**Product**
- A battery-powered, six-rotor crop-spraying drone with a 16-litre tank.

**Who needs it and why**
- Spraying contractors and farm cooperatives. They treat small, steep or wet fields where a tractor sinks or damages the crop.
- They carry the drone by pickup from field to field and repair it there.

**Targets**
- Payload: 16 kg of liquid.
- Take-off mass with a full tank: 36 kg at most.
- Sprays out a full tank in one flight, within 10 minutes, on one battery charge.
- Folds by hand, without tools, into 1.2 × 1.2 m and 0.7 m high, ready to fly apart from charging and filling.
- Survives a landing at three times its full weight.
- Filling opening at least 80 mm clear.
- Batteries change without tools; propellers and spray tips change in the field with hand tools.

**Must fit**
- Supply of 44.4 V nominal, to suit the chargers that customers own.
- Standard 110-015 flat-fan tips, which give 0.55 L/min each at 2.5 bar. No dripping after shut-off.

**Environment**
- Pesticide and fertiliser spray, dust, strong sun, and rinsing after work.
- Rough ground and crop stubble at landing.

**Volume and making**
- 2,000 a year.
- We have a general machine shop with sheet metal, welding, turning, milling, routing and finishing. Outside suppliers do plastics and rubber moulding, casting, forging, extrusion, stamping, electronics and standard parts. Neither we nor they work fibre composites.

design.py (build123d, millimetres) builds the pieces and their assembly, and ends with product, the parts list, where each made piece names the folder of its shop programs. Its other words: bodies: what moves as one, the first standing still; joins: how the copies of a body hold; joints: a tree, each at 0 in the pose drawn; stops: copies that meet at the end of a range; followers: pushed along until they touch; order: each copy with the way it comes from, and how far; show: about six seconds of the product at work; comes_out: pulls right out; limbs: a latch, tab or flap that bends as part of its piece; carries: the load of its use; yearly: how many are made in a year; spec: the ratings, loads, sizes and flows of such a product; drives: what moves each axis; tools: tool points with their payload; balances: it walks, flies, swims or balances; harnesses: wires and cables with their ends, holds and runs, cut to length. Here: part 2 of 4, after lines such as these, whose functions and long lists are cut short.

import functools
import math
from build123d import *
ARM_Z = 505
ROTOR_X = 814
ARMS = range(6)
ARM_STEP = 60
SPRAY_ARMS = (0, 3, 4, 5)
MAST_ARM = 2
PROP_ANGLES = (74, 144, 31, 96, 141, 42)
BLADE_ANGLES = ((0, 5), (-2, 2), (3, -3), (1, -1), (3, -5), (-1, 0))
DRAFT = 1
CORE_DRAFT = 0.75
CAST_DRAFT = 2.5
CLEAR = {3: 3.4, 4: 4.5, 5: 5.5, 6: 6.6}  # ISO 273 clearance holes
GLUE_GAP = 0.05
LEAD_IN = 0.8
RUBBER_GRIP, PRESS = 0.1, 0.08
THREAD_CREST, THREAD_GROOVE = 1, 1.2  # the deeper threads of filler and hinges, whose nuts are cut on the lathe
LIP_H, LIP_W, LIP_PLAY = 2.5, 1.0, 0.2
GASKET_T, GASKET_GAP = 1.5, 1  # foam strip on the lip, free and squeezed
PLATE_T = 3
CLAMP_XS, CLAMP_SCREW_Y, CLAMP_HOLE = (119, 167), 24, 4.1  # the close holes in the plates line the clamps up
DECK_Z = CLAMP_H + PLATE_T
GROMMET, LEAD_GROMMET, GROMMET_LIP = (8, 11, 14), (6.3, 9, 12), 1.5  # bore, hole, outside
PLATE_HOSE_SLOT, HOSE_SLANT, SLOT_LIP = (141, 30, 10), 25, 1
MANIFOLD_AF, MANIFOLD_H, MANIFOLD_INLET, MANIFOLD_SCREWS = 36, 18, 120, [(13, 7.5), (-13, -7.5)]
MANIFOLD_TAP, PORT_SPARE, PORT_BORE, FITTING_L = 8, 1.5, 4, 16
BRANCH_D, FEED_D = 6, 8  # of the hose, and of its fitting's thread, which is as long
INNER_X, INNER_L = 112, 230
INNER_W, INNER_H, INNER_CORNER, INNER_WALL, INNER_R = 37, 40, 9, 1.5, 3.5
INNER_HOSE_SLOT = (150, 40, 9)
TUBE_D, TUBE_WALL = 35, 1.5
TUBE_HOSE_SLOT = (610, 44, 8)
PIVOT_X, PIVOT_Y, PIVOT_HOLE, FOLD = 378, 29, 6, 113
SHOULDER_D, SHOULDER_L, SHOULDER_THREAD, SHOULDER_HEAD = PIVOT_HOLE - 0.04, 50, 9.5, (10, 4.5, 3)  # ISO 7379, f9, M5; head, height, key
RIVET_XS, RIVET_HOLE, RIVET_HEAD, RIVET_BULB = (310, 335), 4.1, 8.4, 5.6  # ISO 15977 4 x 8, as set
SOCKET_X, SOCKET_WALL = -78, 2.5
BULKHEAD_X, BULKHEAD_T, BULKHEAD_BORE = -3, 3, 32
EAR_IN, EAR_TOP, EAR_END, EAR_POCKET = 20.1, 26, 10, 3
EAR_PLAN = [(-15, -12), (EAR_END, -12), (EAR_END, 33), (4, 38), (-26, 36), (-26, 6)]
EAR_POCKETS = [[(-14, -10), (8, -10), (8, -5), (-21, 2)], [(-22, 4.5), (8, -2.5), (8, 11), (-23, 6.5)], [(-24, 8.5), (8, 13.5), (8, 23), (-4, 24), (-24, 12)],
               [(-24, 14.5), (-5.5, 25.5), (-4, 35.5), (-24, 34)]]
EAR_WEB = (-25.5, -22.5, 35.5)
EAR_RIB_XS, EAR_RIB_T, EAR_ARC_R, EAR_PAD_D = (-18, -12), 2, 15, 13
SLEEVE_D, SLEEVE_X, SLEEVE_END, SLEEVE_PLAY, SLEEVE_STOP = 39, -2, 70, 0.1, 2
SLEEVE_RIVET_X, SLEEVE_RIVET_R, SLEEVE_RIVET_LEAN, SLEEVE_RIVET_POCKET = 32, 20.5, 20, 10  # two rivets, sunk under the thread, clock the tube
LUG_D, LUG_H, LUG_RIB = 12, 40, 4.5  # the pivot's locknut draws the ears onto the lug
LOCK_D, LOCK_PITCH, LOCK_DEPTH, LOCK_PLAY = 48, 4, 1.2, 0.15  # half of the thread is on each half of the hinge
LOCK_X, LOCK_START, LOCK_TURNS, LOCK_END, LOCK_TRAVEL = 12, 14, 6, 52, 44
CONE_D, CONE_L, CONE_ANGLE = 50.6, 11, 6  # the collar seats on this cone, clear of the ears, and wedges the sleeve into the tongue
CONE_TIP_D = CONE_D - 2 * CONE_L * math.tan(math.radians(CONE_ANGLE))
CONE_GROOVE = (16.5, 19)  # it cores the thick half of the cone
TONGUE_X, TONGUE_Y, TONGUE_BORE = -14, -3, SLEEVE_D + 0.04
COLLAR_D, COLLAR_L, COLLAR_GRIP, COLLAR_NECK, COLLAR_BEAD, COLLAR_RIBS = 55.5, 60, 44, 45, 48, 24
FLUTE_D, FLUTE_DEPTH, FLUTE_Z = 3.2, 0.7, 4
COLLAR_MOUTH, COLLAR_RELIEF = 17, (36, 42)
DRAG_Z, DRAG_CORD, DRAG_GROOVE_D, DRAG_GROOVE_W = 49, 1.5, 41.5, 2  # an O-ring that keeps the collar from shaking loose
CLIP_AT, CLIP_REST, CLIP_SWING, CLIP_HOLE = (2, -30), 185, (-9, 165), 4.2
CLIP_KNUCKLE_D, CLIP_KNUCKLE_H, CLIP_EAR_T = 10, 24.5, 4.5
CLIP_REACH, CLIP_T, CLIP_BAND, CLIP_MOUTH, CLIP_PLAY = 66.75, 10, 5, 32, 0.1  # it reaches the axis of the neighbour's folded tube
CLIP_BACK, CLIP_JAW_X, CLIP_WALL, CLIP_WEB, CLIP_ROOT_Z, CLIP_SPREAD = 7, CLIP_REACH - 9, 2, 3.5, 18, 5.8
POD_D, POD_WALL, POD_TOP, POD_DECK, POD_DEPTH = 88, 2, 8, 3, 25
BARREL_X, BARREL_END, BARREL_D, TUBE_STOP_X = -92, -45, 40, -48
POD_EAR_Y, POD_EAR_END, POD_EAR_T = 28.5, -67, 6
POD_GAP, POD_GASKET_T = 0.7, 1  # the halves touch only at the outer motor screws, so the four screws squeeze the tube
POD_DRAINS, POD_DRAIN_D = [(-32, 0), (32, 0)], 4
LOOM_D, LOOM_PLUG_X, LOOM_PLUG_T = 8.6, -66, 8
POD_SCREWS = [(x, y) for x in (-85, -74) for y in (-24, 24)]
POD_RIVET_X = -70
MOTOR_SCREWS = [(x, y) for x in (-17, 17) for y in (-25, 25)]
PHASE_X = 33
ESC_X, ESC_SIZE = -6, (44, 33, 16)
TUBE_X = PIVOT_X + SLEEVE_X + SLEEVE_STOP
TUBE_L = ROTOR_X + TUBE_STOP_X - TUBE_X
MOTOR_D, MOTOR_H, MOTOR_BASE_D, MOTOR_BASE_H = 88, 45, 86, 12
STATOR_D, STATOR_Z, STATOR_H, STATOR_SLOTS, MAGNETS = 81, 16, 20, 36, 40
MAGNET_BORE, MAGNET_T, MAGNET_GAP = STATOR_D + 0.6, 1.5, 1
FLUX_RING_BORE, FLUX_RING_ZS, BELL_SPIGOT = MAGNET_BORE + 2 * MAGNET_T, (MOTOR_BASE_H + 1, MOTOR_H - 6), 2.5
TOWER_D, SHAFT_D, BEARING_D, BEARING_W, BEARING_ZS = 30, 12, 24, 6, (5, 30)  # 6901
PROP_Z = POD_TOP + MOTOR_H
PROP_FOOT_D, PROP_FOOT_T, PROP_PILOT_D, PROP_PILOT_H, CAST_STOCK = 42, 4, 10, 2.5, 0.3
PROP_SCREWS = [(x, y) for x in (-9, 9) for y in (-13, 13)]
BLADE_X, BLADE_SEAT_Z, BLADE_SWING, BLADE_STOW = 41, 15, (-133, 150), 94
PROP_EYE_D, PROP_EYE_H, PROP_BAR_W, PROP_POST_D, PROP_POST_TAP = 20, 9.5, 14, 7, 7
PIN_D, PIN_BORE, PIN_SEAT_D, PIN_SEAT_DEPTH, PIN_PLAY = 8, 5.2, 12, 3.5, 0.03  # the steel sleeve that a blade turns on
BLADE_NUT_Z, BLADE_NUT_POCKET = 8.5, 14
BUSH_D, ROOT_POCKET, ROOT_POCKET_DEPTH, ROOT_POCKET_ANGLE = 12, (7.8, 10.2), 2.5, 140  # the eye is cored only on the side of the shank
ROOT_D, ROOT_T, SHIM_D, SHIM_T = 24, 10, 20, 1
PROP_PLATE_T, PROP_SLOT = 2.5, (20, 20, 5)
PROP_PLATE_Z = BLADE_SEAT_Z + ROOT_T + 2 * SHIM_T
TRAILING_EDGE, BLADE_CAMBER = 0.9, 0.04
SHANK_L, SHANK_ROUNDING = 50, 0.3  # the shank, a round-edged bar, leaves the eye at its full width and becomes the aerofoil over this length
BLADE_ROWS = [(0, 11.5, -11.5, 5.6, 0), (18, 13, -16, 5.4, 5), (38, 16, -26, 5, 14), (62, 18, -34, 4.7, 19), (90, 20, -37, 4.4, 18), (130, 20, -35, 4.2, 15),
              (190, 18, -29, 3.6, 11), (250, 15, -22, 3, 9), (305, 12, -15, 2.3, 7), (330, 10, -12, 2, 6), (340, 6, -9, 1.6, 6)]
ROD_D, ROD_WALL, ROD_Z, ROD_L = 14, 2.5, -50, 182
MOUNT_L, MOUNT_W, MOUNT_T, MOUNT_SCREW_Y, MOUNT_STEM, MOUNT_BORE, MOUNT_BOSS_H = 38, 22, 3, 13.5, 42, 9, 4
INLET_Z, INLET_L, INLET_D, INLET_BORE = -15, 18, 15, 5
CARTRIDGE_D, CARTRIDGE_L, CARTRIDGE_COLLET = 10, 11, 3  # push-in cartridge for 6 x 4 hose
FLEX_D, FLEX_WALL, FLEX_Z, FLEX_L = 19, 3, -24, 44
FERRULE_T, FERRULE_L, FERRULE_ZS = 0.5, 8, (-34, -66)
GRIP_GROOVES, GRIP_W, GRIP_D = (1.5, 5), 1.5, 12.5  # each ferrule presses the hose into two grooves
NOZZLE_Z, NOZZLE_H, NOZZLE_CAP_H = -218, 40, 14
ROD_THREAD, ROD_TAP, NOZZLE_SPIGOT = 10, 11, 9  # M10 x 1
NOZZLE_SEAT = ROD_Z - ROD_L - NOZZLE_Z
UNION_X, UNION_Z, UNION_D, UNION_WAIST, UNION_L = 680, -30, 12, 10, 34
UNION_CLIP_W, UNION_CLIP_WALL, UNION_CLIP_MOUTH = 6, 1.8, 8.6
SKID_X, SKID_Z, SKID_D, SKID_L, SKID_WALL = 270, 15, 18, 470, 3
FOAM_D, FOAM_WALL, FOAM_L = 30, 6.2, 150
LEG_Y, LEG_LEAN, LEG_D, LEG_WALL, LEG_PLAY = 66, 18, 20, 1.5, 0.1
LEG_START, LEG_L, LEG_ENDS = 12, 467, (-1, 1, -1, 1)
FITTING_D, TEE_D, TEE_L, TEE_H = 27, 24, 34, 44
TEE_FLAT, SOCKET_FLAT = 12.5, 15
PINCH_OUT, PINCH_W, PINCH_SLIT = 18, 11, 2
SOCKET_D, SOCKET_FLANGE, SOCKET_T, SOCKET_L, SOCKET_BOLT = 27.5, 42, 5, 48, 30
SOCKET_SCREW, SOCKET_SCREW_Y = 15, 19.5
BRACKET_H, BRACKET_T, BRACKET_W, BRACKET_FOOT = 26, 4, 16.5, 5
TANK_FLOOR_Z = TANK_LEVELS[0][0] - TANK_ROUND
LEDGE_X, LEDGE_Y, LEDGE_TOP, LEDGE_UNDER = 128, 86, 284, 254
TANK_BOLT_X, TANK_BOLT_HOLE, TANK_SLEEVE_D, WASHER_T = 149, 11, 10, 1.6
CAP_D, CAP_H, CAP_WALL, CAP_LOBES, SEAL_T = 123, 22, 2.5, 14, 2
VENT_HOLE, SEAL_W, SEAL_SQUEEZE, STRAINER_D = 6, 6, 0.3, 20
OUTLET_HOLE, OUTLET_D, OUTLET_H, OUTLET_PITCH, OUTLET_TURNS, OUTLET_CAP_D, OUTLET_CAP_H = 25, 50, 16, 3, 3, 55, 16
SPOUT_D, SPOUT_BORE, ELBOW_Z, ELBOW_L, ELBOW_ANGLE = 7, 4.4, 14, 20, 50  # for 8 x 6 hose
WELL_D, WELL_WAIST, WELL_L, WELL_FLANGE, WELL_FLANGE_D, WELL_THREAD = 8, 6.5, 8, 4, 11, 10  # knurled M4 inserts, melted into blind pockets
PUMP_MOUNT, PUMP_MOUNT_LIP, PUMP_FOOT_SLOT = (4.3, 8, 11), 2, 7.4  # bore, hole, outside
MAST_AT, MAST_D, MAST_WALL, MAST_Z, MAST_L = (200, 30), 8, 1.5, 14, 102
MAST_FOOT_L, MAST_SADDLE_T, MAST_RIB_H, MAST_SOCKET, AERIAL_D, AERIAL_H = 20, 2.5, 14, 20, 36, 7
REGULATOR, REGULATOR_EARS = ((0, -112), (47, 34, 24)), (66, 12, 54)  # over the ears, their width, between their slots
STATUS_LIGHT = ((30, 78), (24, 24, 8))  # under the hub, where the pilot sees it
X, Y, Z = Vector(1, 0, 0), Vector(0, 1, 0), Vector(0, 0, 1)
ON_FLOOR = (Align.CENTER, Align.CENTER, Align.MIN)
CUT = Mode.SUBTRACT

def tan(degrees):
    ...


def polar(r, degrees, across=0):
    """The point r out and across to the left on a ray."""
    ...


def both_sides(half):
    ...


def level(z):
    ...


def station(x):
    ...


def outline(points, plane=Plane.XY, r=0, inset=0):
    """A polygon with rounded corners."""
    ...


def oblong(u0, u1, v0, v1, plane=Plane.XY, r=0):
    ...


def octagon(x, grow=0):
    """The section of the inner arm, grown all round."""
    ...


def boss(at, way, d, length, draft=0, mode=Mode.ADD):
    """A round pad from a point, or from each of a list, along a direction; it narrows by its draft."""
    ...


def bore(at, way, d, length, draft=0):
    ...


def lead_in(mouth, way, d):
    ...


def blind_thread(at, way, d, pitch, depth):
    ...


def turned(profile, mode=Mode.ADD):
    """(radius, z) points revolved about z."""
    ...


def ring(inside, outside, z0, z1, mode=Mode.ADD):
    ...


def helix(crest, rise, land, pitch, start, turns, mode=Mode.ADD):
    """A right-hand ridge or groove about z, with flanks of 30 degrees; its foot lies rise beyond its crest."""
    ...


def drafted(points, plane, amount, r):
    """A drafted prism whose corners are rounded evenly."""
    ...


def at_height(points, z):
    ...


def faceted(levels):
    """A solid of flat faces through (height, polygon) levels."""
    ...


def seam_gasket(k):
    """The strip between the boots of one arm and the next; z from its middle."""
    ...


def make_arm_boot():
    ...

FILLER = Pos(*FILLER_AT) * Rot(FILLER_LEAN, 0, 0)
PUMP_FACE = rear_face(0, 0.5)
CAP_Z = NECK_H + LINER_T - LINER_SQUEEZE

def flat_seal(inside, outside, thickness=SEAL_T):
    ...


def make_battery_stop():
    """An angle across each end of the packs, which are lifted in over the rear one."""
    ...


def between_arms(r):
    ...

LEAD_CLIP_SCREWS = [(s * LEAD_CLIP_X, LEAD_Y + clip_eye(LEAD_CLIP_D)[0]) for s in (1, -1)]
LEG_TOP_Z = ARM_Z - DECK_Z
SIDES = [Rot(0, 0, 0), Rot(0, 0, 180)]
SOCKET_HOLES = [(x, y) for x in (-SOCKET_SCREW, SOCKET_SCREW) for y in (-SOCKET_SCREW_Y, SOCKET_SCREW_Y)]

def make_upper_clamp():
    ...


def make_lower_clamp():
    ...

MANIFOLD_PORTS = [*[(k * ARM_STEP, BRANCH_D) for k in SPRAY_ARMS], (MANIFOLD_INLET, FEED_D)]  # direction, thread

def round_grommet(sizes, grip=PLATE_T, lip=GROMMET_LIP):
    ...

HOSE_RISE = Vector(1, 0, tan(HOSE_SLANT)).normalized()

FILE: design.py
def make_hose_grommet():
    """It shuts a slot of the bottom plate and grips the hose that climbs through it; z from the plate's middle."""
    _, length, width = PLATE_HOSE_SLOT
    with BuildPart() as grommet:
        for z, thickness, lip in ((-PLATE_T / 2, PLATE_T, PRESS / 2), (PLATE_T / 2, GROMMET_LIP, SLOT_LIP), (-PLATE_T / 2, -GROMMET_LIP, SLOT_LIP)):
            with BuildSketch(level(z)):
                SlotOverall(length + 2 * lip, width + 2 * lip)
            extrude(amount=thickness)
        bore(-HOSE_RISE * length, HOSE_RISE, BRANCH_D, 2 * length)
    return grommet.part


# ---------------------------------------------------------------- Arms and hinges

def hose_slot(slot, start):
    x, length, width = slot
    with BuildSketch() as opening:
        with Locations((x - start, 0)):
            SlotOverall(length, width)
    extrude(opening.sketch, -INNER_H, mode=CUT)


def make_inner_arm():
    with BuildPart() as arm:
        extrude(octagon(0), INNER_L)
        extrude(octagon(0, -INNER_WALL), INNER_L, mode=CUT)
        bore([(x - INNER_X, 0, -INNER_H / 2) for x in RIVET_XS], Z, RIVET_HOLE, INNER_H)
        bore((CLAMP_XS[0] - INNER_X, 0, 0), Z, CLEAR[3], INNER_H)
        hose_slot(INNER_HOSE_SLOT, INNER_X)
    return arm.part


SLEEVE_RIVETS = [Pos(SLEEVE_RIVET_X, 0, 0) * Rot(turn, 0, 0) * Pos(0, 0, SLEEVE_RIVET_R) for turn in (-SLEEVE_RIVET_LEAN, SLEEVE_RIVET_LEAN - 180)]
SLEEVE_RIVET_WAYS = [Plane(place).z_dir for place in SLEEVE_RIVETS]
TUBE_RIVETS = [(ROTOR_X + POD_RIVET_X - TUBE_X, Z), *[(PIVOT_X + SLEEVE_RIVET_X - TUBE_X, out) for out in SLEEVE_RIVET_WAYS]]


def make_outer_arm():
    with BuildPart() as arm:
        boss((0, 0, 0), X, TUBE_D, TUBE_L)
        bore((0, 0, 0), X, TUBE_D - 2 * TUBE_WALL, TUBE_L)
        for x, out in TUBE_RIVETS:
            bore((x, 0, 0), out, RIVET_HOLE, TUBE_D)
        hose_slot(TUBE_HOSE_SLOT, TUBE_X)
    return arm.part


SOCKET_FLOOR = INNER_X + INNER_L - PIVOT_X


def fork_gap(grow=0):
    """The room between the ears, seen along the arm; it opens toward +y."""
    return [(y, s * (EAR_IN + grow + (y - PIVOT_Y) * tan(CORE_DRAFT))) for y, s in ((TONGUE_Y, -1), (60, -1), (60, 1), (TONGUE_Y, 1))]


@functools.cache
def lock_thread():
    """The cone and the threaded barrel that the two halves of the hinge share, along x."""
    r, cone, root, length = LOCK_D / 2 - LOCK_DEPTH, CONE_D / 2, TONGUE_X - LOCK_X, LOCK_END - LOCK_X
    with BuildPart() as barrel:
        turned([(0, root), (r, root), (r, r - cone), (cone, 0), (CONE_TIP_D / 2, CONE_L), (r, CONE_L + 1), (r, length - 0.5), (r - 0.5, length), (0, length)])
        helix(LOCK_D / 2, -LOCK_DEPTH - 0.4, THREAD_CREST, LOCK_PITCH, LOCK_START, LOCK_TURNS)
    return Pos(LOCK_X, 0, 0) * Rot(0, 90, 0) * barrel.part


def make_inner_hinge(as_cast=False):
    wall_x = BULKHEAD_X - BULKHEAD_T
    clip_x, clip_y = CLIP_AT
    with BuildPart() as pockets:
        for pocket, depth in zip(EAR_POCKETS, (2 * EAR_POCKET, *[EAR_POCKET] * 3)):
            add(drafted(pocket, level(EAR_TOP), -depth, 0.7))
        with BuildSketch(level(EAR_TOP)):
            with Locations((0, PIVOT_Y)):
                Circle(EAR_ARC_R + 0.7)
                Circle(EAR_ARC_R - 0.7, mode=CUT)
                Circle(EAR_PAD_D / 2)
        extrude(amount=-EAR_POCKET, mode=CUT)
    with BuildPart() as ear:
        add(drafted(EAR_PLAN, level(EAR_IN - 3), EAR_TOP - EAR_IN + 3, 1.5))
        extrude(outline(fork_gap(), station(EAR_WEB[1])), 40, mode=CUT)
        add(pockets.part, mode=CUT)
        boss((0, PIVOT_Y, LUG_H / 2), Z, LUG_D, 1)
        extrude(oblong(*EAR_WEB[:2], 12, EAR_WEB[2]), EAR_IN)
        for x in EAR_RIB_XS:
            extrude(outline([(x + u, y) for u, y in both_sides([(EAR_RIB_T / 2 + 0.4, 12), (EAR_RIB_T / 2, EAR_WEB[2])])]), EAR_IN + 1)
        with BuildSketch(level(CLIP_KNUCKLE_H / 2)):
            with Locations((clip_x, clip_y + 8)):
                SlotCenterToCenter(16, CLIP_KNUCKLE_D + 2, rotation=90)
        extrude(amount=CLIP_EAR_T, taper=DRAFT)
    with BuildPart() as hinge:
        add(lock_thread())
        split(bisect_by=Plane.XZ.offset(-TONGUE_Y))
        extrude(octagon(SOCKET_X, SOCKET_WALL), BULKHEAD_X - SOCKET_X)
        add([ear.part, ear.part.mirror(Plane.XY)])
        bore((BULKHEAD_X, 0, 0), X, TONGUE_BORE - 2 * CAST_STOCK * as_cast, LOCK_END - BULKHEAD_X)
        loft([octagon(x, GLUE_GAP + (SOCKET_FLOOR - x) * tan(CORE_DRAFT)) for x in (SOCKET_X, SOCKET_FLOOR)], ruled=True, mode=CUT)
        loft([octagon(x, -0.5 + (SOCKET_FLOOR - x) * tan(CORE_DRAFT)) for x in (SOCKET_FLOOR, wall_x)], ruled=True, mode=CUT)
        bore((wall_x, 0, 0), X, BULKHEAD_BORE, BULKHEAD_T)
        bore((0, PIVOT_Y, -EAR_TOP), Z, PIVOT_HOLE - 0.8 * as_cast, 2 * EAR_TOP)
        bore((clip_x, clip_y, -EAR_TOP), Z, CLIP_HOLE, 2 * EAR_TOP)
        if not as_cast:
            bore([(x - PIVOT_X, 0, -EAR_TOP) for x in RIVET_XS], Z, RIVET_HOLE, 2 * EAR_TOP)
    return hinge.part


def make_outer_hinge(as_cast=False):
    floor = SLEEVE_X + SLEEVE_STOP
    with BuildPart() as hinge:
        add(lock_thread())
        split(bisect_by=Plane.XZ.offset(-TONGUE_Y), keep=Keep.BOTTOM)
        extrude(outline([(EAR_END + 3 + abs(z) * tan(DRAFT), z) for z in (-LOCK_D, 0, LOCK_D)] + [(SLEEVE_END, LOCK_D), (SLEEVE_END, -LOCK_D)], Plane.XZ), LOCK_D, both=True, mode=Mode.INTERSECT)
        near, far = CONE_GROOVE
        revolve(outline([(near, CONE_D / 2), (near + 0.4, SLEEVE_D / 2 + 1), (far - 0.4, SLEEVE_D / 2 + 1), (far, CONE_D / 2)]), Axis.X, mode=CUT)
        boss((SLEEVE_X, 0, 0), X, SLEEVE_D + 2 * CAST_STOCK * as_cast, SLEEVE_END - SLEEVE_X)
        chamfer(hinge.edges().sort_by(Axis.X)[-1], 0.6)
        with BuildSketch() as web:
            Polygon((SLEEVE_X + 0.5, 8), (SLEEVE_X + 0.5 + LUG_RIB, 8), (SLEEVE_X + 0.5 + LUG_RIB, PIVOT_Y), (SLEEVE_X + 0.5, PIVOT_Y), align=None)
        extrude(web.sketch, LUG_H / 2 - 1.5, both=True, taper=DRAFT)
        extrude(outline([(0, 18), (EAR_END - 1, 18), (EAR_END - 1, 22), (5, PIVOT_Y), (0, PIVOT_Y)]), LUG_RIB / 2, both=True)
        for way in (Z, -Z):
            boss((0, PIVOT_Y, 0), way, LUG_D, LUG_H / 2, DRAFT)
            chamfer(hinge.edges(Select.LAST).filter_by(GeomType.CIRCLE).sort_by(Axis((0, 0, 0), way))[-1], LEAD_IN)
            bore((0, PIVOT_Y, 0), way, PIVOT_HOLE - 0.8, LUG_H / 2, -CORE_DRAFT)
        for place, way in zip(SLEEVE_RIVETS, (Z, -Z)):
            with BuildPart(mode=CUT):
                boss(place.position - way * 3, way, SLEEVE_RIVET_POCKET, 12, -DRAFT)
                split(bisect_by=Plane(place))
        if not as_cast:
            bore((0, PIVOT_Y, -LUG_H / 2), Z, PIVOT_HOLE, LUG_H)
            for out in SLEEVE_RIVET_WAYS:
                bore((SLEEVE_RIVET_X, 0, 0), out, RIVET_HOLE, LOCK_D / 2)
        bore((SLEEVE_END, 0, 0), -X, TUBE_D + 2 * (GLUE_GAP - CAST_STOCK * as_cast), SLEEVE_END - floor, DRAFT * as_cast)
        bore((SLEEVE_X, 0, 0), X, BULKHEAD_BORE, SLEEVE_STOP)
    return hinge.part


COLLAR_THREAD_D, COLLAR_THREAD_Z = LOCK_D + 2 * LOCK_PLAY, LOCK_START + LOCK_PLAY
COLLAR_BORE, COLLAR_RELIEF_D = COLLAR_THREAD_D - 2 * LOCK_DEPTH, COLLAR_THREAD_D + 0.1
DRAG_GROOVE = (DRAG_Z - DRAG_GROOVE_W / 2, DRAG_Z + DRAG_GROOVE_W / 2)


def make_collar(as_moulded=False):
    """Along z from its mouth."""
    r, neck, bead, slide, mouth, land, floor = COLLAR_D / 2, COLLAR_NECK / 2, COLLAR_BEAD / 2, SLEEVE_D / 2 + SLEEVE_PLAY, CONE_TIP_D / 2, COLLAR_BORE / 2, COLLAR_RELIEF[1]
    with BuildPart() as collar:
        turned([(CONE_D / 2, 0), (r, 0), (r - COLLAR_GRIP * tan(CORE_DRAFT), COLLAR_GRIP - 1), (neck, COLLAR_GRIP + 4), (neck, COLLAR_L - 6), (bead, COLLAR_L - 4.5), (bead - 0.1, COLLAR_L - 1.5), (neck, COLLAR_L),
                (slide + 0.25, COLLAR_L), (slide, floor + 3), (land, floor), (land + 0.25, COLLAR_MOUTH + 1), (mouth, COLLAR_MOUTH), (mouth, CONE_L)])
        with PolarLocations(r - FLUTE_DEPTH + FLUTE_D / 2, COLLAR_RIBS, 180 / COLLAR_RIBS):
            bore((0, 0, FLUTE_Z), Z - X * tan(DRAFT), FLUTE_D, COLLAR_GRIP)
        if not as_moulded:  # the thread is chased up to a relief, not moulded on an unscrewing core
            ring(COLLAR_BORE - 1, COLLAR_RELIEF_D, *COLLAR_RELIEF, CUT)
            ring(SLEEVE_D, DRAG_GROOVE_D, *DRAG_GROOVE, CUT)
            helix(COLLAR_THREAD_D / 2, -LOCK_DEPTH - 0.4, THREAD_GROOVE, LOCK_PITCH, COLLAR_THREAD_Z, LOCK_TURNS, CUT)
    return collar.part


def make_drag_ring():
    with BuildPart() as o_ring:
        Torus((SLEEVE_D + DRAG_CORD) / 2, DRAG_CORD / 2)
    return o_ring.part


def make_stowage_clip():
    """Its jaw lies along +x and closes round a tube along y."""
    r, h = TUBE_D / 2, CLIP_KNUCKLE_H / 2
    lip = math.sqrt(r * r - (CLIP_MOUTH / 2) ** 2)
    with BuildPart() as clip:
        with BuildSketch(Plane.XZ):
            Polygon((1, 1 - h), (9, 1 - h), (CLIP_JAW_X, -r - 3), (CLIP_JAW_X, r + 3), (9, h - 1), (1, h - 1), align=None)
            with Locations((CLIP_REACH, 0)):
                Circle(r + CLIP_BAND)
                Polygon((lip, -r - 2), (lip + 9, -r - 5.5), (lip + 9, r + 5.5), (lip, r + 2), align=None)
                with Locations((CLIP_PLAY, 0)):
                    Circle(r + CLIP_PLAY, mode=CUT)
                Polygon((lip, -CLIP_MOUTH / 2), (lip + 20, -CLIP_MOUTH / 2 - 9), (lip + 20, CLIP_MOUTH / 2 + 9), (lip, CLIP_MOUTH / 2), align=None, mode=CUT)
            add(outline([(6, 5.5 - h), (CLIP_REACH - r - CLIP_BACK, -h - 1), (CLIP_REACH - r - CLIP_BACK, h + 1), (6, h - 5.5)], r=2), mode=CUT)
        extrude(amount=CLIP_T / 2, both=True)
        back = CLIP_REACH - r - CLIP_BACK + CLIP_WALL
        for s in (1, -1):
            with BuildSketch(Plane((0, s * CLIP_T / 2, 0), X, -s * Y)) as pocket:
                Polygon((back, 2 - r), (CLIP_JAW_X - 1, -r - 1), (CLIP_JAW_X - 1, r + 1), (back, r - 2), align=None)
                with Locations((CLIP_REACH, 0)):
                    Circle(r + CLIP_WALL, mode=CUT)
                fillet(pocket.vertices(), 0.6)
            extrude(amount=(CLIP_T - CLIP_WEB) / 2, taper=DRAFT, mode=CUT)
        Cylinder(CLIP_KNUCKLE_D / 2, CLIP_KNUCKLE_H)
        Cylinder(CLIP_HOLE / 2, CLIP_KNUCKLE_H, mode=CUT)
    return clip.part


def make_union_clip():
    """Bonded under the outer arm, whose axis is x; the union's waist snaps in from +y."""
    lip = UNION_CLIP_MOUTH / 2
    with BuildPart() as clip:
        with BuildSketch(Plane.YZ):
            Circle(TUBE_D / 2 + 2)
            Polygon((0, 0), (-18, -30), (18, -30), align=None, mode=Mode.INTERSECT)
            with Locations((0, UNION_Z / 2)):
                Rectangle(2.5, -UNION_Z)
            Circle(TUBE_D / 2 + GLUE_GAP, mode=CUT)
            with Locations((0, UNION_Z)):
                Circle(UNION_WAIST / 2 + UNION_CLIP_WALL)
                Circle(UNION_WAIST / 2, mode=CUT)
                Polygon((0, -lip), (3, -lip), (8, -lip - 1.5), (8, lip + 1.5), (3, lip), (0, lip), align=None, mode=CUT)
        extrude(amount=UNION_CLIP_W / 2, both=True)
    return clip.part


def make_mast_foot():
    """Bonded over both shoulders of an inner arm; x from the mast."""
    y, floor = MAST_AT[1], level(MAST_Z - 2)
    with BuildPart() as foot:
        extrude(octagon(-MAST_FOOT_L, MAST_SADDLE_T), 2 * MAST_FOOT_L)
        extrude(oblong(-MAST_FOOT_L / 2, MAST_FOOT_L / 2, -y, y, floor), INNER_H / 2, taper=DRAFT, mode=Mode.INTERSECT)
        for s in (1, -1):
            extrude(oblong(s * 2.2, s * 5.4, 4, y, floor), MAST_RIB_H, taper=DRAFT)
        boss((0, y, MAST_Z - 2), Z, MAST_D + 5, MAST_SOCKET + 2, DRAFT)
        extrude(octagon(-MAST_FOOT_L, GLUE_GAP), 2 * MAST_FOOT_L, mode=CUT)
        bore((0, y, MAST_Z), Z, MAST_D + 2 * GLUE_GAP, MAST_SOCKET, -CORE_DRAFT)
        bore((0, y, MAST_Z), -Z, MAST_D - 2 * MAST_WALL, 2)
    return foot.part


# ---------------------------------------------------------------- Motor pods

def pod_form(way, height, wall=0):
    """The round pod, from the joint face up or down."""
    draft = CAST_DRAFT if wall else CAST_DRAFT - 0.5
    boss((0, 0, 0), way, POD_D - 2 * wall, height, draft)


def pod_ears(z0, z1):
    """The flanges beside the barrel."""
    half = [(BARREL_X, POD_EAR_Y), (POD_EAR_END, POD_EAR_Y), (POD_EAR_END + 8, BARREL_D / 2 + 3), (-34, BARREL_D / 2 + 5)]
    plane = Plane((0, 0, z0), X, Z * (z1 - z0))
    extrude(outline(half + [(x, -y) for x, y in reversed(half)], plane, 2), abs(z1 - z0), taper=CAST_DRAFT)


def half_barrel(d, x0, x1):
    """The upper half of a round along the arm, with drafted ends."""
    with BuildPart() as half:
        boss((x0, 0, 0), X, d, x1 - x0)
        extrude(oblong(x0, x1, -d, d), d, taper=CAST_DRAFT, mode=Mode.INTERSECT)
    return half.part


def make_pod_top():
    with BuildPart() as pod:
        add(half_barrel(BARREL_D, BARREL_X, BARREL_END))
        pod_form(Z, POD_TOP)
        extrude(oblong(BARREL_END - 2, -30, -19, 19), POD_TOP, taper=CAST_DRAFT)
        pod_ears(0, POD_EAR_T)
        with BuildPart(mode=CUT):
            pod_form(Z, POD_TOP - POD_DECK, POD_WALL)
            extrude(oblong(TUBE_STOP_X - 2, -30, -16, 16), POD_TOP - POD_DECK + 0.5, taper=CAST_DRAFT)
            add(half_barrel(TUBE_D, BARREL_X - 2, TUBE_STOP_X + TUBE_D / 2 * tan(CAST_DRAFT)))
            extrude(oblong(BARREL_X, POD_D, -POD_D, POD_D), POD_GAP)
        boss(at_height(MOTOR_SCREWS, 0), Z, 9, POD_TOP - POD_DECK, -CAST_DRAFT)
        bore(at_height(MOTOR_SCREWS, 0), Z, CLEAR[4], POD_TOP, -CAST_DRAFT)
        bore(at_height(POD_SCREWS, POD_GAP), Z, CLEAR[3], POD_EAR_T, -CAST_DRAFT)
        bore((POD_RIVET_X, 0, 0), Z, RIVET_HOLE, BARREL_D)
        bore((PHASE_X, 0, POD_TOP - POD_DECK), Z, GROMMET[2] + 0.4, POD_DECK, -CAST_DRAFT)
    return pod.part


def make_pod_gasket():
    """Round the pod's rim and along both sides of the tube."""
    with BuildPart() as gasket:
        with BuildSketch():
            for grow, mode in ((POD_WALL, Mode.ADD), (0, CUT)):
                Circle(POD_D / 2 - POD_WALL + grow, mode=mode)
                add(oblong(POD_EAR_END, 0, -TUBE_D / 2 - 2 * grow, TUBE_D / 2 + 2 * grow), mode=mode)
        extrude(amount=POD_GASKET_T)
    return gasket.part


LOOM_PLUG = (LOOM_D, TUBE_D - 2 * TUBE_WALL + 0.6)


def make_loom_plug():
    """It grips the loom and shuts the tube's end; the pod's rivet keeps it from being pulled in."""
    return flat_seal(*LOOM_PLUG, LOOM_PLUG_T)


MOUNT_SCREWS = [(0, -MOUNT_SCREW_Y), (0, MOUNT_SCREW_Y)]


def make_pod_bottom(as_cast=False):
    floor = POD_WALL - POD_DEPTH
    with BuildPart() as pod:
        pod_form(-Z, POD_DEPTH)
        fillet(pod.edges().sort_by(Axis.Z)[0], 4)
        with BuildPart():
            boss((BARREL_X, 0, 0), X, BARREL_D, -BARREL_X - 30)
            split(bisect_by=Plane.XY, keep=Keep.BOTTOM)
        pod_ears(0, -POD_EAR_T)
        with BuildPart(mode=CUT) as room:
            pod_form(-Z, -floor, POD_WALL)
            fillet(room.edges().sort_by(Axis.Z)[0], 2)
            boss((BARREL_X, 0, 0), X, TUBE_D, TUBE_STOP_X - BARREL_X)
            boss((TUBE_STOP_X, 0, 0), X, TUBE_D - 3, 20)
        boss(at_height(MOTOR_SCREWS[2:], 0), -Z, 11.5, -floor, -1.5)
        bore(at_height(MOTOR_SCREWS[2:], -POD_WALL), -Z, 8, POD_DEPTH, -1.5)
        bore(at_height(MOTOR_SCREWS[2:], 0), -Z, CLEAR[4], POD_WALL)
        boss(at_height(MOUNT_SCREWS, floor), Z, 7.5, MOUNT_BOSS_H, CAST_DRAFT)
        bore(at_height(POD_DRAINS, floor), -Z, POD_DRAIN_D, POD_WALL, -2 * CAST_DRAFT)
        if not as_cast:
            bore(at_height(MOUNT_SCREWS, -POD_DEPTH), Z, 3, POD_WALL + MOUNT_BOSS_H)
            bore(at_height(POD_SCREWS, 0), -Z, 3, POD_EAR_T)
    return pod.part


# ---------------------------------------------------------------- Motor, a bought unit

def make_motor_base():
    with BuildPart() as base:
        r, tower = MOTOR_BASE_D / 2, TOWER_D / 2
        low, high = BEARING_ZS[0] + BEARING_W, BEARING_ZS[1]
        seat, top = BEARING_D / 2, STATOR_Z + STATOR_H
        turned([(seat, 0), (r - 1, 0), (r, 1), (r, MOTOR_BASE_H), (r - 2, MOTOR_BASE_H), (r - 2, 3), (tower + 2, 3), (tower + 2, STATOR_Z), (tower, STATOR_Z), (tower, top),
                (seat, top), (seat, high), (seat - 1.5, high), (seat - 1.5, low), (seat, low)])
        boss(at_height(MOTOR_SCREWS, 0), Z, 9, MOTOR_BASE_H - 1)
        bore(at_height(MOTOR_SCREWS, 0), Z, 4, MOTOR_BASE_H)
        bore((PHASE_X, 0, 0), Z, GROMMET[1], 3)
        with Locations((0, 0, MOTOR_BASE_H - 3.5)), PolarLocations(r, 6):  # cooling slots
            Box(10, 26, 2.5, mode=CUT)
        with Locations((0, 0, 3)), PolarLocations(r, 6, 30):  # drains, level with the floor
            Box(6, 8, 1.5, align=ON_FLOOR, mode=CUT)
    return base.part


def make_motor_stator():
    with BuildPart() as stator:
        with BuildSketch(level(STATOR_Z)):
            Circle(STATOR_D / 2 - 11)
            with PolarLocations(STATOR_D / 2 - 6.1, STATOR_SLOTS):
                Rectangle(12, 3, mode=Mode.ADD)
            Circle(TOWER_D / 2, mode=CUT)
            with PolarLocations(22, 6):
                Circle(4.5, mode=CUT)
        extrude(amount=STATOR_H)
        for z in (STATOR_Z - 3, STATOR_Z + STATOR_H):  # end turns of the winding
            ring(STATOR_D - 24, STATOR_D - 4, z, z + 3)
    return stator.part


def make_motor_bearing():
    with BuildPart() as bearing:
        ring(SHAFT_D + 0.04, BEARING_D, 0, BEARING_W)
        for z in (0, BEARING_W - 0.4):
            ring(SHAFT_D + 3.8, BEARING_D - 3.4, z, z + 0.4, CUT)
    return bearing.part


def make_motor_bell():
    r, top, shaft = MOTOR_D / 2, MOTOR_H, SHAFT_D / 2
    upper, seat, seam = BEARING_ZS[1] + BEARING_W, FLUX_RING_BORE / 2, FLUX_RING_ZS[1]
    with BuildPart() as bell:
        turned([(0, 2), (shaft + 1.8, 2), (shaft + 1.8, BEARING_ZS[0] - 0.05), (shaft, BEARING_ZS[0] - 0.05), (shaft, upper), (shaft + 1.8, upper), (shaft + 1.8, upper + 1.5),
                (20, upper + 1.5), (23, top - 2.5), (r - 4, top - 4.5), (r - 3, seam - BELL_SPIGOT), (seat, seam - BELL_SPIGOT), (seat, seam), (r, seam), (r, top - 4.5), (r - 2.5, top - 2),
                (24, top), (PROP_PILOT_D / 2 - 0.05, top), (PROP_PILOT_D / 2 - 0.2, top + 2), (0, top + 2)])
        bore(at_height(PROP_SCREWS, top), -Z, 3, 8)
    return bell.part


def make_motor_magnets():
    """Bonded in the steel flux ring, which is the rotor's wall and sits on the spigot of the bell."""
    with BuildPart() as magnets:
        with BuildSketch(level(STATOR_Z)):
            Circle(FLUX_RING_BORE / 2)
            Circle(MAGNET_BORE / 2, mode=CUT)
            with PolarLocations(MAGNET_BORE / 2, MAGNETS):
                Rectangle(4 * MAGNET_T, MAGNET_GAP, mode=CUT)
        extrude(amount=STATOR_H)
        ring(FLUX_RING_BORE, MOTOR_D, *FLUX_RING_ZS)
    return magnets.part

# ---------------------------------------------------------------- Propellers

PROP_UNDERSIDE = [(PROP_FOOT_D / 2 + 1, 0), (BLADE_X - PROP_EYE_D / 2 - 1, BLADE_SEAT_Z - PROP_EYE_H), (BLADE_X + PROP_EYE_D, BLADE_SEAT_Z - PROP_EYE_H)]
BLADE_PIVOTS = [(BLADE_X, 0), (-BLADE_X, 0)]


def make_prop_hub(as_cast=False):
    with BuildPart() as hub:
        extrude(oblong(-BLADE_X, BLADE_X, -PROP_BAR_W / 2, PROP_BAR_W / 2), BLADE_SEAT_Z - 1, taper=1.5)
        boss(at_height(BLADE_PIVOTS, BLADE_SEAT_Z), -Z, PROP_EYE_D, BLADE_SEAT_Z, -1.5)
        extrude(outline(both_sides([*PROP_UNDERSIDE, (BLADE_X + PROP_EYE_D, PROP_PLATE_Z)]), Plane.XZ), PROP_FOOT_D, both=True, mode=Mode.INTERSECT)
        boss((0, 0, 0), Z, PROP_FOOT_D, PROP_FOOT_T, CAST_DRAFT)
        boss((0, 0, PROP_PLATE_Z), -Z, PROP_POST_D, PROP_PLATE_Z, -1.5)
        with BuildPart(mode=CUT):  # cored from below
            for s in (1, -1):
                extrude(oblong(s * 7, s * 29, 2.5 - PROP_BAR_W / 2, PROP_BAR_W / 2 - 2.5, r=2), BLADE_SEAT_Z - 4, taper=3)
            boss(at_height(BLADE_PIVOTS, BLADE_NUT_Z), -Z, BLADE_NUT_POCKET, PROP_EYE_H, -3)
        stock, draft = (2 * CAST_STOCK, CAST_DRAFT) if as_cast else (0, 0)
        bore((0, 0, 0), Z, PROP_PILOT_D - stock, PROP_PILOT_H, draft)
        bore((0, 0, PROP_PILOT_H), Z, PROP_PILOT_D - 1, BLADE_SEAT_Z - 6, 6)
        bore(at_height(BLADE_PIVOTS, BLADE_SEAT_Z), -Z, PIN_SEAT_D - stock, PIN_SEAT_DEPTH - stock / 2, draft)
        bore(at_height(PROP_SCREWS, 0), Z, CLEAR[3], PROP_FOOT_T, -CAST_DRAFT)
        if not as_cast:
            bore(at_height(BLADE_PIVOTS, 0), Z, PIN_BORE, BLADE_SEAT_Z)
            blind_thread((0, 0, PROP_PLATE_Z), -Z, 3, 0.5, PROP_POST_TAP)
    return hub.part


PIN_Z = BLADE_SEAT_Z - PIN_SEAT_DEPTH
PIN_L, PIN_FOOT_H, PIN_CHAMFER = PROP_PLATE_Z + PROP_PLATE_T - PIN_Z, PIN_SEAT_DEPTH - 0.5, 0.3


def make_blade_sleeve():
    """Its foot is seated in the hub and its top in the plate: it takes the blade's pull in double shear, and the bolt only clamps it."""
    r, foot, inside, c = (PIN_D - PIN_PLAY) / 2, (PIN_SEAT_D - PIN_PLAY) / 2, PIN_BORE / 2, PIN_CHAMFER
    with BuildPart() as sleeve:
        turned([(inside, 0), (foot - c, 0), (foot, c), (foot, PIN_FOOT_H), (r, PIN_FOOT_H), (r, PIN_L - c), (r - c, PIN_L), (inside, PIN_L)])
        fillet(sleeve.edges().filter_by(GeomType.CIRCLE).filter_by_position(Axis.Z, PIN_FOOT_H - 0.1, PIN_FOOT_H + 0.1).sort_by(SortBy.RADIUS)[0], 0.4)
    return sleeve.part


def make_prop_plate():
    x, length, width = PROP_SLOT
    with BuildPart() as plate:
        with BuildSketch() as flat:
            Rectangle(2 * BLADE_X, PROP_BAR_W)
            with Locations(BLADE_PIVOTS):
                Circle(PROP_EYE_D / 2)
            Circle(PROP_EYE_D / 2 - 1)
            fillet(flat.vertices().filter_by(lambda v: abs(abs(v.Y) - PROP_BAR_W / 2) < 0.01), 5)
            with Locations((x, 0), (-x, 0)):
                SlotOverall(length, width, mode=CUT)
            with Locations(BLADE_PIVOTS):
                Circle(PIN_D / 2, mode=CUT)
            Circle(CLEAR[3] / 2, mode=CUT)
        extrude(amount=PROP_PLATE_T)
    return plate.part


def blade_point(row, hand, share, side):
    """A point of a cambered NACA section: share of the chord from the leading edge, on the upper (1) or lower (-1) side."""
    x, lead, trail, thick, pitch = row
    aerofoil = 5 * (0.2969 * share ** 0.5 - 0.126 * share - 0.3516 * share ** 2 + 0.2843 * share ** 3 - 0.1036 * share ** 4)
    shank, blend = (4 * share * (1 - share)) ** SHANK_ROUNDING / 2, min(x / SHANK_L, 1)
    half = thick * (shank + (aerofoil - shank) * blend) + share * TRAILING_EDGE / 2
    camber = BLADE_CAMBER * min(pitch / 6, 1) * (lead - trail) * (4 * share * (1 - share) - 0.7)
    y = lead + (trail - lead) * share
    return Vector(x, hand * y, y * tan(pitch) + camber + side * half)


def blade(hand):
    shares = (1, 0.8, 0.6, 0.4, 0.22, 0.1, 0.025)
    sections = []
    for row in BLADE_ROWS:
        points = [*[blade_point(row, hand, s, 1) for s in shares], blade_point(row, hand, 0, 0), *[blade_point(row, hand, s, -1) for s in shares[::-1]]]
        sections.append(Face(Wire([Edge.make_spline(points, parameters=list(range(len(points)))), Edge.make_line(points[-1], points[0])])))
    with BuildPart() as wing:
        loft(sections)
        for way in (Z, -Z):
            boss((0, 0, 0), way, ROOT_D, ROOT_T / 2, DRAFT)
            (near, far), top, floor = ROOT_POCKET, way.Z * ROOT_T / 2, way.Z * (ROOT_T / 2 - ROOT_POCKET_DEPTH)
            pocket = outline([(near, top), (near + 0.3, floor), (far - 0.3, floor), (far, top)], Plane.XZ)
            revolve(pocket.rotate(Axis.Z, -ROOT_POCKET_ANGLE / 2), Axis.Z, ROOT_POCKET_ANGLE, mode=CUT)
        bore((0, 0, -ROOT_T), Z, BUSH_D, 2 * ROOT_T)
    return wing.part


def make_blade_bush():
    with BuildPart() as bush:
        ring(PIN_D + PIN_PLAY, BUSH_D, -ROOT_T / 2, ROOT_T / 2)
    return bush.part


def make_blade_ccw():
    return blade(1)


def make_blade_cw():
    return blade(-1)


# ---------------------------------------------------------------- Spray rods

def tube(d, wall, length):
    with BuildPart() as length_of_tube:
        ring(d - 2 * wall, d, 0, length)
    return length_of_tube.part


def grip_grooves(ferrule_z):
    for z in GRIP_GROOVES:
        ring(GRIP_D, ROD_D + 1, ferrule_z + z, ferrule_z + z + GRIP_W, CUT)


def make_rod_mount():
    crown = MOUNT_T + 0.2
    with BuildPart() as mount:
        with BuildSketch():
            SlotOverall(MOUNT_L, MOUNT_W, rotation=90)
        extrude(amount=-crown)
        extrude(outline(both_sides([(0, -crown), (MOUNT_L, MOUNT_L * tan(DRAFT) - crown), (MOUNT_L, 0)]), Plane.YZ), MOUNT_W, both=True, mode=Mode.INTERSECT)
        boss(at_height(MOUNT_SCREWS, 0), -Z, 7, MOUNT_T)
        boss((0, 0, 0), -Z, ROD_D, MOUNT_STEM)
        chamfer(mount.edges().sort_by(Axis.Z)[0], 0.8)
        grip_grooves(FERRULE_ZS[0])
        boss((0, 0, INLET_Z), -X, INLET_D, INLET_L)
        bore((0, 0, -MOUNT_STEM), Z, MOUNT_BORE, MOUNT_STEM - MOUNT_T, CORE_DRAFT)
        bore((-INLET_L, 0, INLET_Z), X, CARTRIDGE_D, CARTRIDGE_L)
        bore((-INLET_L, 0, INLET_Z), X, INLET_BORE, INLET_L, CORE_DRAFT)
        bore(at_height(MOUNT_SCREWS, 0), -Z, CLEAR[3], MOUNT_T)
    return mount.part


def make_cartridge():
    r, tooth = CARTRIDGE_D / 2 - 0.2, (CARTRIDGE_D + PRESS) / 2  # its three barbs bite 0.3 a side, deeper than drawn
    barbs = [point for z in (-9, -6, -3) for point in ((r, z), (tooth, z + 1.5), (tooth, z + 2.2), (r, z + 2.2))]
    with BuildPart() as cartridge:
        turned([(2, -CARTRIDGE_L), (r, -CARTRIDGE_L), *barbs, (r, 0), (4, 0), (4, 1.5), (5.5, 1.5), (5.5, CARTRIDGE_COLLET), (2, CARTRIDGE_COLLET)])
    return cartridge.part


def make_rod_root():
    """A length of hose: it gives way when the rod strikes something."""
    return tube(FLEX_D, FLEX_WALL, FLEX_L)


ROD_FERRULE_Z = ROD_L + FERRULE_ZS[1] - ROD_Z


def make_rod():
    with BuildPart() as rod:
        ring(ROD_D - 2 * ROD_WALL, ROD_D, 0, ROD_L)
        grip_grooves(ROD_FERRULE_Z)
        bore((0, 0, 0), Z, ROD_THREAD, ROD_TAP)
    return rod.part


def make_nozzle_body():
    """Its top at z = 0; the drip valve points to -x."""
    seat, socket, spigot = NOZZLE_SEAT, ROD_D / 2 + 0.1, ROD_THREAD / 2
    with BuildPart() as body:
        turned([(socket, 0), (9.5, 0), (9.5, -32), (8, -33), (8, -NOZZLE_H - 6), (3, -NOZZLE_H - 6), (3, seat + NOZZLE_SPIGOT),
                (spigot, seat + NOZZLE_SPIGOT), (spigot, seat), (socket, seat)])
        for x, d, length in ((-6, 16, 9), (-15, 22, 14), (-29, 13, 8)):
            boss((x, 0, -24), -X, d, length)
        boss([(-15, y, z - 24) for y, z in (polar(10.6, 36 * k) for k in range(10))], -X, 2.4, 14)
    return body.part


def make_nozzle_cap():
    with BuildPart() as cap:
        turned([(8, 0), (12, 0), (12.5, -8), (9.5, -NOZZLE_CAP_H), (5, -NOZZLE_CAP_H), (5, -8), (8, -8)])
        with Locations((0, -13, -5), (0, 13, -5)):
            Box(4, 6, 9)
    return cap.part


def make_nozzle_tip():
    with BuildPart() as tip:
        turned([(3, -6), (7.5, -6), (7.5, -8), (5, -8), (5, -NOZZLE_CAP_H - 2), (3.5, -NOZZLE_CAP_H - 4), (0.6, -NOZZLE_CAP_H - 4), (0.6, -NOZZLE_CAP_H - 1), (3, -NOZZLE_CAP_H + 2)])
        with Locations((0, 0, -NOZZLE_CAP_H - 4)):
            Box(12, 1.4, 3, mode=CUT)
    return tip.part


def make_union():
    r, waist, half, seat = UNION_D / 2, UNION_WAIST / 2, UNION_L / 2, UNION_CLIP_W / 2 + 0.2
    side = [(waist, seat), (r, seat), (r, half - 3), (4, half - 3), (4, half - 2), (r - 0.5, half - 2), (r - 0.5, half), (2, half)]
    with BuildPart() as union:
        turned(side + [(x, -z) for x, z in reversed(side)])
    return union.part


def push_fitting(d):
    """Its sealing ring, in the face of the hexagon, is not drawn"""
    with BuildPart() as fitting:
        extrude(outline(between_arms(d / 2 + 3.5)), 6)
        turned([(0, -d), (d / 2, -d), (d / 2, 1), (d / 2 + 2.4, 1), (d / 2 + 2.4, FITTING_L), (0, FITTING_L)])
        bore((0, 0, FITTING_L), -Z, d - 2.5, FITTING_L + d)
    return fitting.part


# ---------------------------------------------------------------- Landing gear

LEAN = Rot(0, -LEG_LEAN, 0)
LEG_WAY = (LEAN * Pos(Z)).position
FEET = [side * Pos(SKID_X, y, SKID_Z) * LEAN for side in SIDES for y in (-LEG_Y, LEG_Y)]
LEG_SPAN = (LEG_TOP_Z - SKID_Z) / LEG_WAY.Z
SOCKET_SEAT = LEG_SPAN - LEG_START - LEG_L
BRACKET_X = SKID_X - (LEDGE_TOP - SKID_Z) * tan(LEG_LEAN)
BRACKETS = [side * Pos(BRACKET_X, y, LEDGE_TOP) for side in SIDES for y in (-LEG_Y, LEG_Y)]
BRACKET_MIDDLE = BRACKET_FOOT + BRACKET_H / 2
TEE_PINCH, BRACKET_PINCH = Pos(PINCH_OUT, 0, TEE_H - 7), LEAN * Pos(PINCH_OUT, 0, BRACKET_MIDDLE)
BRACKET_RIVET = LEG_WAY * BRACKET_MIDDLE + Y * FITTING_D / 2  # it carries the tank; the pinch only takes out the play
LEG_RIVET_Z = (LEDGE_TOP - SKID_Z) / LEG_WAY.Z + BRACKET_MIDDLE - LEG_START


def make_leg():
    with BuildPart() as leg:
        ring(LEG_D - 2 * LEG_WALL, LEG_D, 0, LEG_L)
        bore((0, -LEG_D, LEG_SPAN - LEG_START - SOCKET_BOLT), Y, CLEAR[3], 2 * LEG_D)
        bore((0, 0, LEG_RIVET_Z), Y, RIVET_HOLE, LEG_D)
    return leg.part


def make_skid():
    with BuildPart() as skid:
        boss((0, -SKID_L / 2, 0), Y, SKID_D, SKID_L)
        bore((0, -SKID_L / 2, 0), Y, SKID_D - 2 * SKID_WALL, SKID_L)
        bore([(-SKID_D, y, 0) for y in (-LEG_Y, LEG_Y)], X, CLEAR[3], 2 * SKID_D)
    return skid.part


def make_skid_sleeve():
    return tube(FOAM_D, FOAM_WALL, FOAM_L)


def make_skid_plug():
    inside = SKID_D / 2 - SKID_WALL + 2 * RUBBER_GRIP
    with BuildPart() as plug:
        turned([(0, 3), (FOAM_D / 2 - 3, 3), (FOAM_D / 2 - 1, 1.5), (FOAM_D / 2 - 1, 0), (inside, 0), (inside, -11), (inside - 1, -12), (inside - 2.5, -12), (inside - 2.5, 0), (0, 0)])
    return plug.part


def pinch(place, height, slit_from, slit_to):
    """Two ears on the outer side of a leg's ring, with the slit and the hole for the screw."""
    with BuildPart() as ears:
        extrude(oblong(-7, 5, -height / 2, height / 2, Plane.XZ, 3), PINCH_W / 2, both=True, taper=DRAFT)
    with BuildPart() as slit:
        extrude(oblong(-PINCH_OUT, 6, slit_from, slit_to, Plane.XZ), PINCH_SLIT / 2, both=True)
        boss((0, -PINCH_W, 0), Y, CLEAR[3], 2 * PINCH_W)
    with Locations(place):
        add(ears.part)
        add(slit.part, mode=CUT)


def make_skid_tee(as_moulded=False):
    """The skid runs along y, the leg along z."""
    with BuildPart() as tee:
        for way in (Y, -Y):
            boss((0, 0, 0), way, TEE_D, TEE_L / 2, DRAFT)
        turned([(0, 2), (TEE_D / 2 - 1.5, 2), (FITTING_D / 2, LEG_START + 2), (FITTING_D / 2, TEE_H), (0, TEE_H)])
        boss((-TEE_FLAT, 0, 0), X, 8, 2 * TEE_FLAT)
        pinch(TEE_PINCH, 12, -18, 8)
        bore((0, 0, LEG_START), Z, LEG_D + LEG_PLAY, TEE_H)
        lead_in((0, 0, TEE_H), -Z, LEG_D)
        bore((0, 0, LEG_START), -Z, LEG_D - 2.4, LEG_START, DRAFT)
        for way in (Y, -Y):
            bore((0, 0, 0), way, SKID_D + 0.1, TEE_L, -CORE_DRAFT)
        if not as_moulded:
            bore((-TEE_D, 0, 0), X, CLEAR[3], 2 * TEE_D)
    return tee.part


def make_leg_socket(as_moulded=False):
    """Its flange hangs under z = 0; the leg's axis passes through the origin."""
    with BuildPart() as socket:
        boss(-LEG_WAY * SOCKET_L, LEG_WAY, SOCKET_D, SOCKET_L + 6, -DRAFT)
        add(LEAN * faceted([(z, [(-reach, -t), (0, -t), (0, t), (-reach, t)]) for z, reach, t in ((6 - SOCKET_L, 12, 0.8), (5, 20, 1.5))]))
        split(bisect_by=Plane.XY, keep=Keep.BOTTOM)
        with BuildSketch():
            RectangleRounded(SOCKET_FLANGE, 2 * SOCKET_SCREW_Y + 12, 6)
        extrude(amount=-SOCKET_T)
        for way in (Y, -Y):
            boss(-LEG_WAY * SOCKET_BOLT, way, 9, SOCKET_FLAT, DRAFT)
        bore(-LEG_WAY * SOCKET_SEAT, -LEG_WAY, LEG_D + LEG_PLAY, SOCKET_L)
        lead_in(-LEG_WAY * SOCKET_L, LEG_WAY, LEG_D)
        bore(-LEG_WAY * SOCKET_SEAT, LEG_WAY, LEG_D - 2, 20, -8)
        bore(-LEG_WAY * SOCKET_BOLT - Y * FITTING_D, Y, CLEAR[3], 2 * FITTING_D)
        if not as_moulded:
            bore(at_height(SOCKET_HOLES, 0), -Z, CLEAR[4], SOCKET_T)
    return socket.part


def make_tank_bracket(as_moulded=False):
    """Its shelf lies on z = 0 and points inward, to -x; the leg's axis passes through the origin."""
    reach = TANK_BOLT_X - BRACKET_X
    with BuildPart() as bracket:
        boss(LEG_WAY * BRACKET_FOOT, LEG_WAY, FITTING_D, BRACKET_H)
        extrude(oblong(reach - 9, -11, -BRACKET_W / 2, BRACKET_W / 2, r=3), BRACKET_T / LEG_WAY.Z, dir=LEG_WAY)
        for y in (BRACKET_W / 2 - 3, -BRACKET_W / 2):
            extrude(outline([(reach - 5, BRACKET_T), (-9, BRACKET_T), (-15, BRACKET_H - 2)], Plane.XZ.offset(y)), 3)
        pinch(BRACKET_PINCH, 14, -BRACKET_H, BRACKET_H)
        bore(-LEG_WAY * 10, LEG_WAY, LEG_D + LEG_PLAY, BRACKET_H + 20)
        lead_in(LEG_WAY * (BRACKET_FOOT + BRACKET_H), -LEG_WAY, LEG_D)
        if not as_moulded:
            bore((reach, 0, 0), Z, CLEAR[6], BRACKET_T)
            bore(BRACKET_RIVET, -Y, RIVET_HOLE, FITTING_D / 2)
    return bracket.part


# ---------------------------------------------------------------- Avionics and standard parts

def make_mast():
    return tube(MAST_D, MAST_WALL, MAST_L)


def make_aerial():
    r, stem = AERIAL_D / 2, MAST_D / 2 + GLUE_GAP
    with BuildPart() as aerial:
        turned([(0, 0), (stem, 0), (stem, -8), (stem + 2, -8), (stem + 3, 0), (r - 2, 1), (r, 3), (r, AERIAL_H - 1), (r - 1, AERIAL_H), (0, AERIAL_H)])
    return aerial.part


def case(size):
    with BuildPart() as unit:
        with BuildSketch():
            RectangleRounded(*size[:2], 3)
        extrude(amount=size[2])
        chamfer(unit.edges().group_by(Axis.Z)[-1], 1)
    return unit.part


def make_regulator():
    length, width, slots = REGULATOR_EARS
    with BuildPart() as regulator:
        add(case(REGULATOR[1]))
        with BuildSketch():
            RectangleRounded(length, width, 2)
            with Locations((length / 2, 0), (-length / 2, 0)):
                SlotCenterToCenter(length - slots, CLEAR[3], mode=CUT)
        extrude(amount=2)
    return regulator.part


CAP_HEADS = {3: (5.5, 2.5), 4: (7, 3), 5: (8.5, 4), 6: (10, 5)}  # ISO 4762: head, key
BUTTON_HEADS = {3: (5.7, 1.65, 2), 4: (7.6, 2.2, 2.5)}  # ISO 7380: head, height, key
M4_WASHER, M5_WASHER = (4.3, 9, 0.8), (5.3, 10, 1)  # ISO 7089
LOCKNUTS = {3: (5.5, 2.4, 4), 4: (7, 3.2, 5), 5: (8, 4.7, 6.2), 6: (10, 5.2, 7)}  # ISO 10511: flats, hexagon, height


@functools.cache
def cap_screw(d, length):
    head, key = CAP_HEADS[d]
    with BuildPart() as screw:
        turned([(0, -length), (0.38 * d, -length), (d / 2, 0.12 * d - length), (d / 2, 0), (head / 2, 0), (head / 2, 0.9 * d), (0.45 * head, d), (0, d)])
        extrude(outline(between_arms(key / math.sqrt(3)), level(d)), -0.55 * d, mode=CUT)
    return screw.part


@functools.cache
def button_screw(d, length):
    head, high, key = BUTTON_HEADS[d]
    with BuildPart() as screw:
        turned([(0, -length), (0.38 * d, -length), (d / 2, 0.12 * d - length), (d / 2, 0), (head / 2, 0), (head / 2, 0.15 * high), (0.455 * head, 0.4 * high), (0.23 * head, high), (0, high)])
        extrude(outline(between_arms(key / math.sqrt(3)), level(high)), -0.6 * high, mode=CUT)
    return screw.part


@functools.cache
def locknut(d):
    flats, hexagon, high = LOCKNUTS[d]
    with BuildPart() as nut:
        with BuildSketch():
            RegularPolygon(flats / 2, 6, major_radius=False)
        extrude(amount=hexagon)
        boss((0, 0, hexagon), Z, 0.94 * flats, high - hexagon, 15)
        bore((0, 0, 0), Z, d, high)
    return nut.part


@functools.cache
def washer(inside, outside, thickness):
    return tube(outside, (outside - inside) / 2, thickness)


def blind_rivet(grip):
    r, head = RIVET_HOLE / 2, RIVET_HEAD / 2
    with BuildPart() as rivet:
        turned([(1.1, -grip - 3), (r, -grip - 3), (RIVET_BULB / 2, -grip - 1.2), (r, -grip - 0.3), (r, 0), (head, 0), (head, 0.4), (head - 1.5, 1.1), (1.1, 1.4)])
    return rivet.part


def make_shoulder_screw():
    (head, high, key), tip = SHOULDER_HEAD, -SHOULDER_L - SHOULDER_THREAD
    with BuildPart() as screw:
        turned([(0, tip), (2, tip), (2.5, tip + 0.5), (2.5, -SHOULDER_L), (SHOULDER_D / 2, -SHOULDER_L), (SHOULDER_D / 2, 0), (head / 2, 0), (head / 2, high - 0.5), (head / 2 - 0.5, high), (0, high)])
        extrude(outline(between_arms(key / math.sqrt(3)), level(high)), -0.55 * high, mode=CUT)
    return screw.part


# ---------------------------------------------------------------- Places

HUB = Pos(0, 0, ARM_Z)
FLIP, ALONG_X, ALONG_Y, AGAINST_Y = Rot(180, 0, 0), Rot(0, 90, 0), Rot(-90, 0, 0), Rot(90, 0, 0)
ARM = [HUB * Rot(0, 0, k * ARM_STEP) for k in ARMS]
HINGE = [arm * Pos(PIVOT_X, 0, 0) for arm in ARM]
POD = [arm * Pos(ROTOR_X, 0, 0) for arm in ARM]
PROP = [Pos(pod.position + Z * PROP_Z) * Rot(0, 0, angle) for pod, angle in zip(POD, PROP_ANGLES)]
BLADE = [[prop * side * Pos(BLADE_X, 0, BLADE_SEAT_Z) * Rot(0, 0, angle) for side, angle in zip(SIDES, angles)] for prop, angles in zip(PROP, BLADE_ANGLES)]
ROD = [POD[k] * Pos(0, 0, -POD_DEPTH) for k in SPRAY_ARMS]
SKID_ENDS = [side * Pos(SKID_X, 0, SKID_Z) * way * Pos(0, 0, SKID_L / 2) for side in SIDES for way in (ALONG_Y, AGAINST_Y)]
OUTLET = Pos(0, 0, TANK_FLOOR_Z) * FLIP
CAP = FILLER * Pos(0, 0, CAP_Z)
OUTLET_CAP = OUTLET * Pos(0, 0, OUTLET_H + SEAL_T - SEAL_SQUEEZE)
ELBOW = OUTLET_CAP * Pos(0, 0, CAP_WALL + SEAL_T - SEAL_SQUEEZE) * Rot(0, 0, -ELBOW_ANGLE)
PUMP = PUMP_FACE * Pos(0, 0, WELL_FLANGE + PUMP_MOUNT_LIP)
PORTS = [HUB * Rot(0, 0, angle) * Pos(MANIFOLD_AF / 2, 0, -DECK_Z - MANIFOLD_H / 2) * ALONG_X for angle, _ in MANIFOLD_PORTS]
MAST = ARM[MAST_ARM] * Pos(*MAST_AT, MAST_Z)
DECK, UNDER = HUB * Pos(0, 0, DECK_Z), HUB * Pos(0, 0, -DECK_Z)
LEAD_CLIPS = [UNDER * Pos(x, y) * Rot(0, 0, -90) * FLIP for x, y in LEAD_CLIP_SCREWS]
LIGHT = UNDER * Pos(*STATUS_LIGHT[0]) * FLIP
CLIP = [hinge * Pos(*CLIP_AT) * Rot(0, 0, CLIP_REST) for hinge in HINGE]
CLIP_TOP = CLIP_KNUCKLE_H / 2 + CLIP_EAR_T
SEAM = HUB * Pos(0, 0, LIP_H + GASKET_T / 2)
HOSE_GROMMETS = [ARM[k] * Pos(PLATE_HOSE_SLOT[0], 0, PLATE_T / 2 - DECK_Z) for k in SPRAY_ARMS]

if __name__ == "__main__":
    lower_clamp, upper_clamp, grommet, boot, inner_arm, outer_arm = make_lower_clamp(), make_upper_clamp(), round_grommet(GROMMET), make_arm_boot(), make_inner_arm(), make_outer_arm()
    inner_hinge, outer_hinge, collar, drag_ring, clip = make_inner_hinge(), make_outer_hinge(), make_collar(), make_drag_ring(), make_stowage_clip()
    hinge_rivet, pod_rivet, bracket_rivet = map(blind_rivet, (SOCKET_WALL + INNER_WALL, (BARREL_D - TUBE_D) / 2 + TUBE_WALL, (FITTING_D - LEG_D) / 2 + LEG_WALL))
    pod_top, pod_bottom, esc = make_pod_top(), make_pod_bottom(), case(ESC_SIZE)
    pod_gasket, loom_plug, blade_sleeve, side_gasket, battery_stop = make_pod_gasket(), make_loom_plug(), make_blade_sleeve(), seam_gasket(0), make_battery_stop()
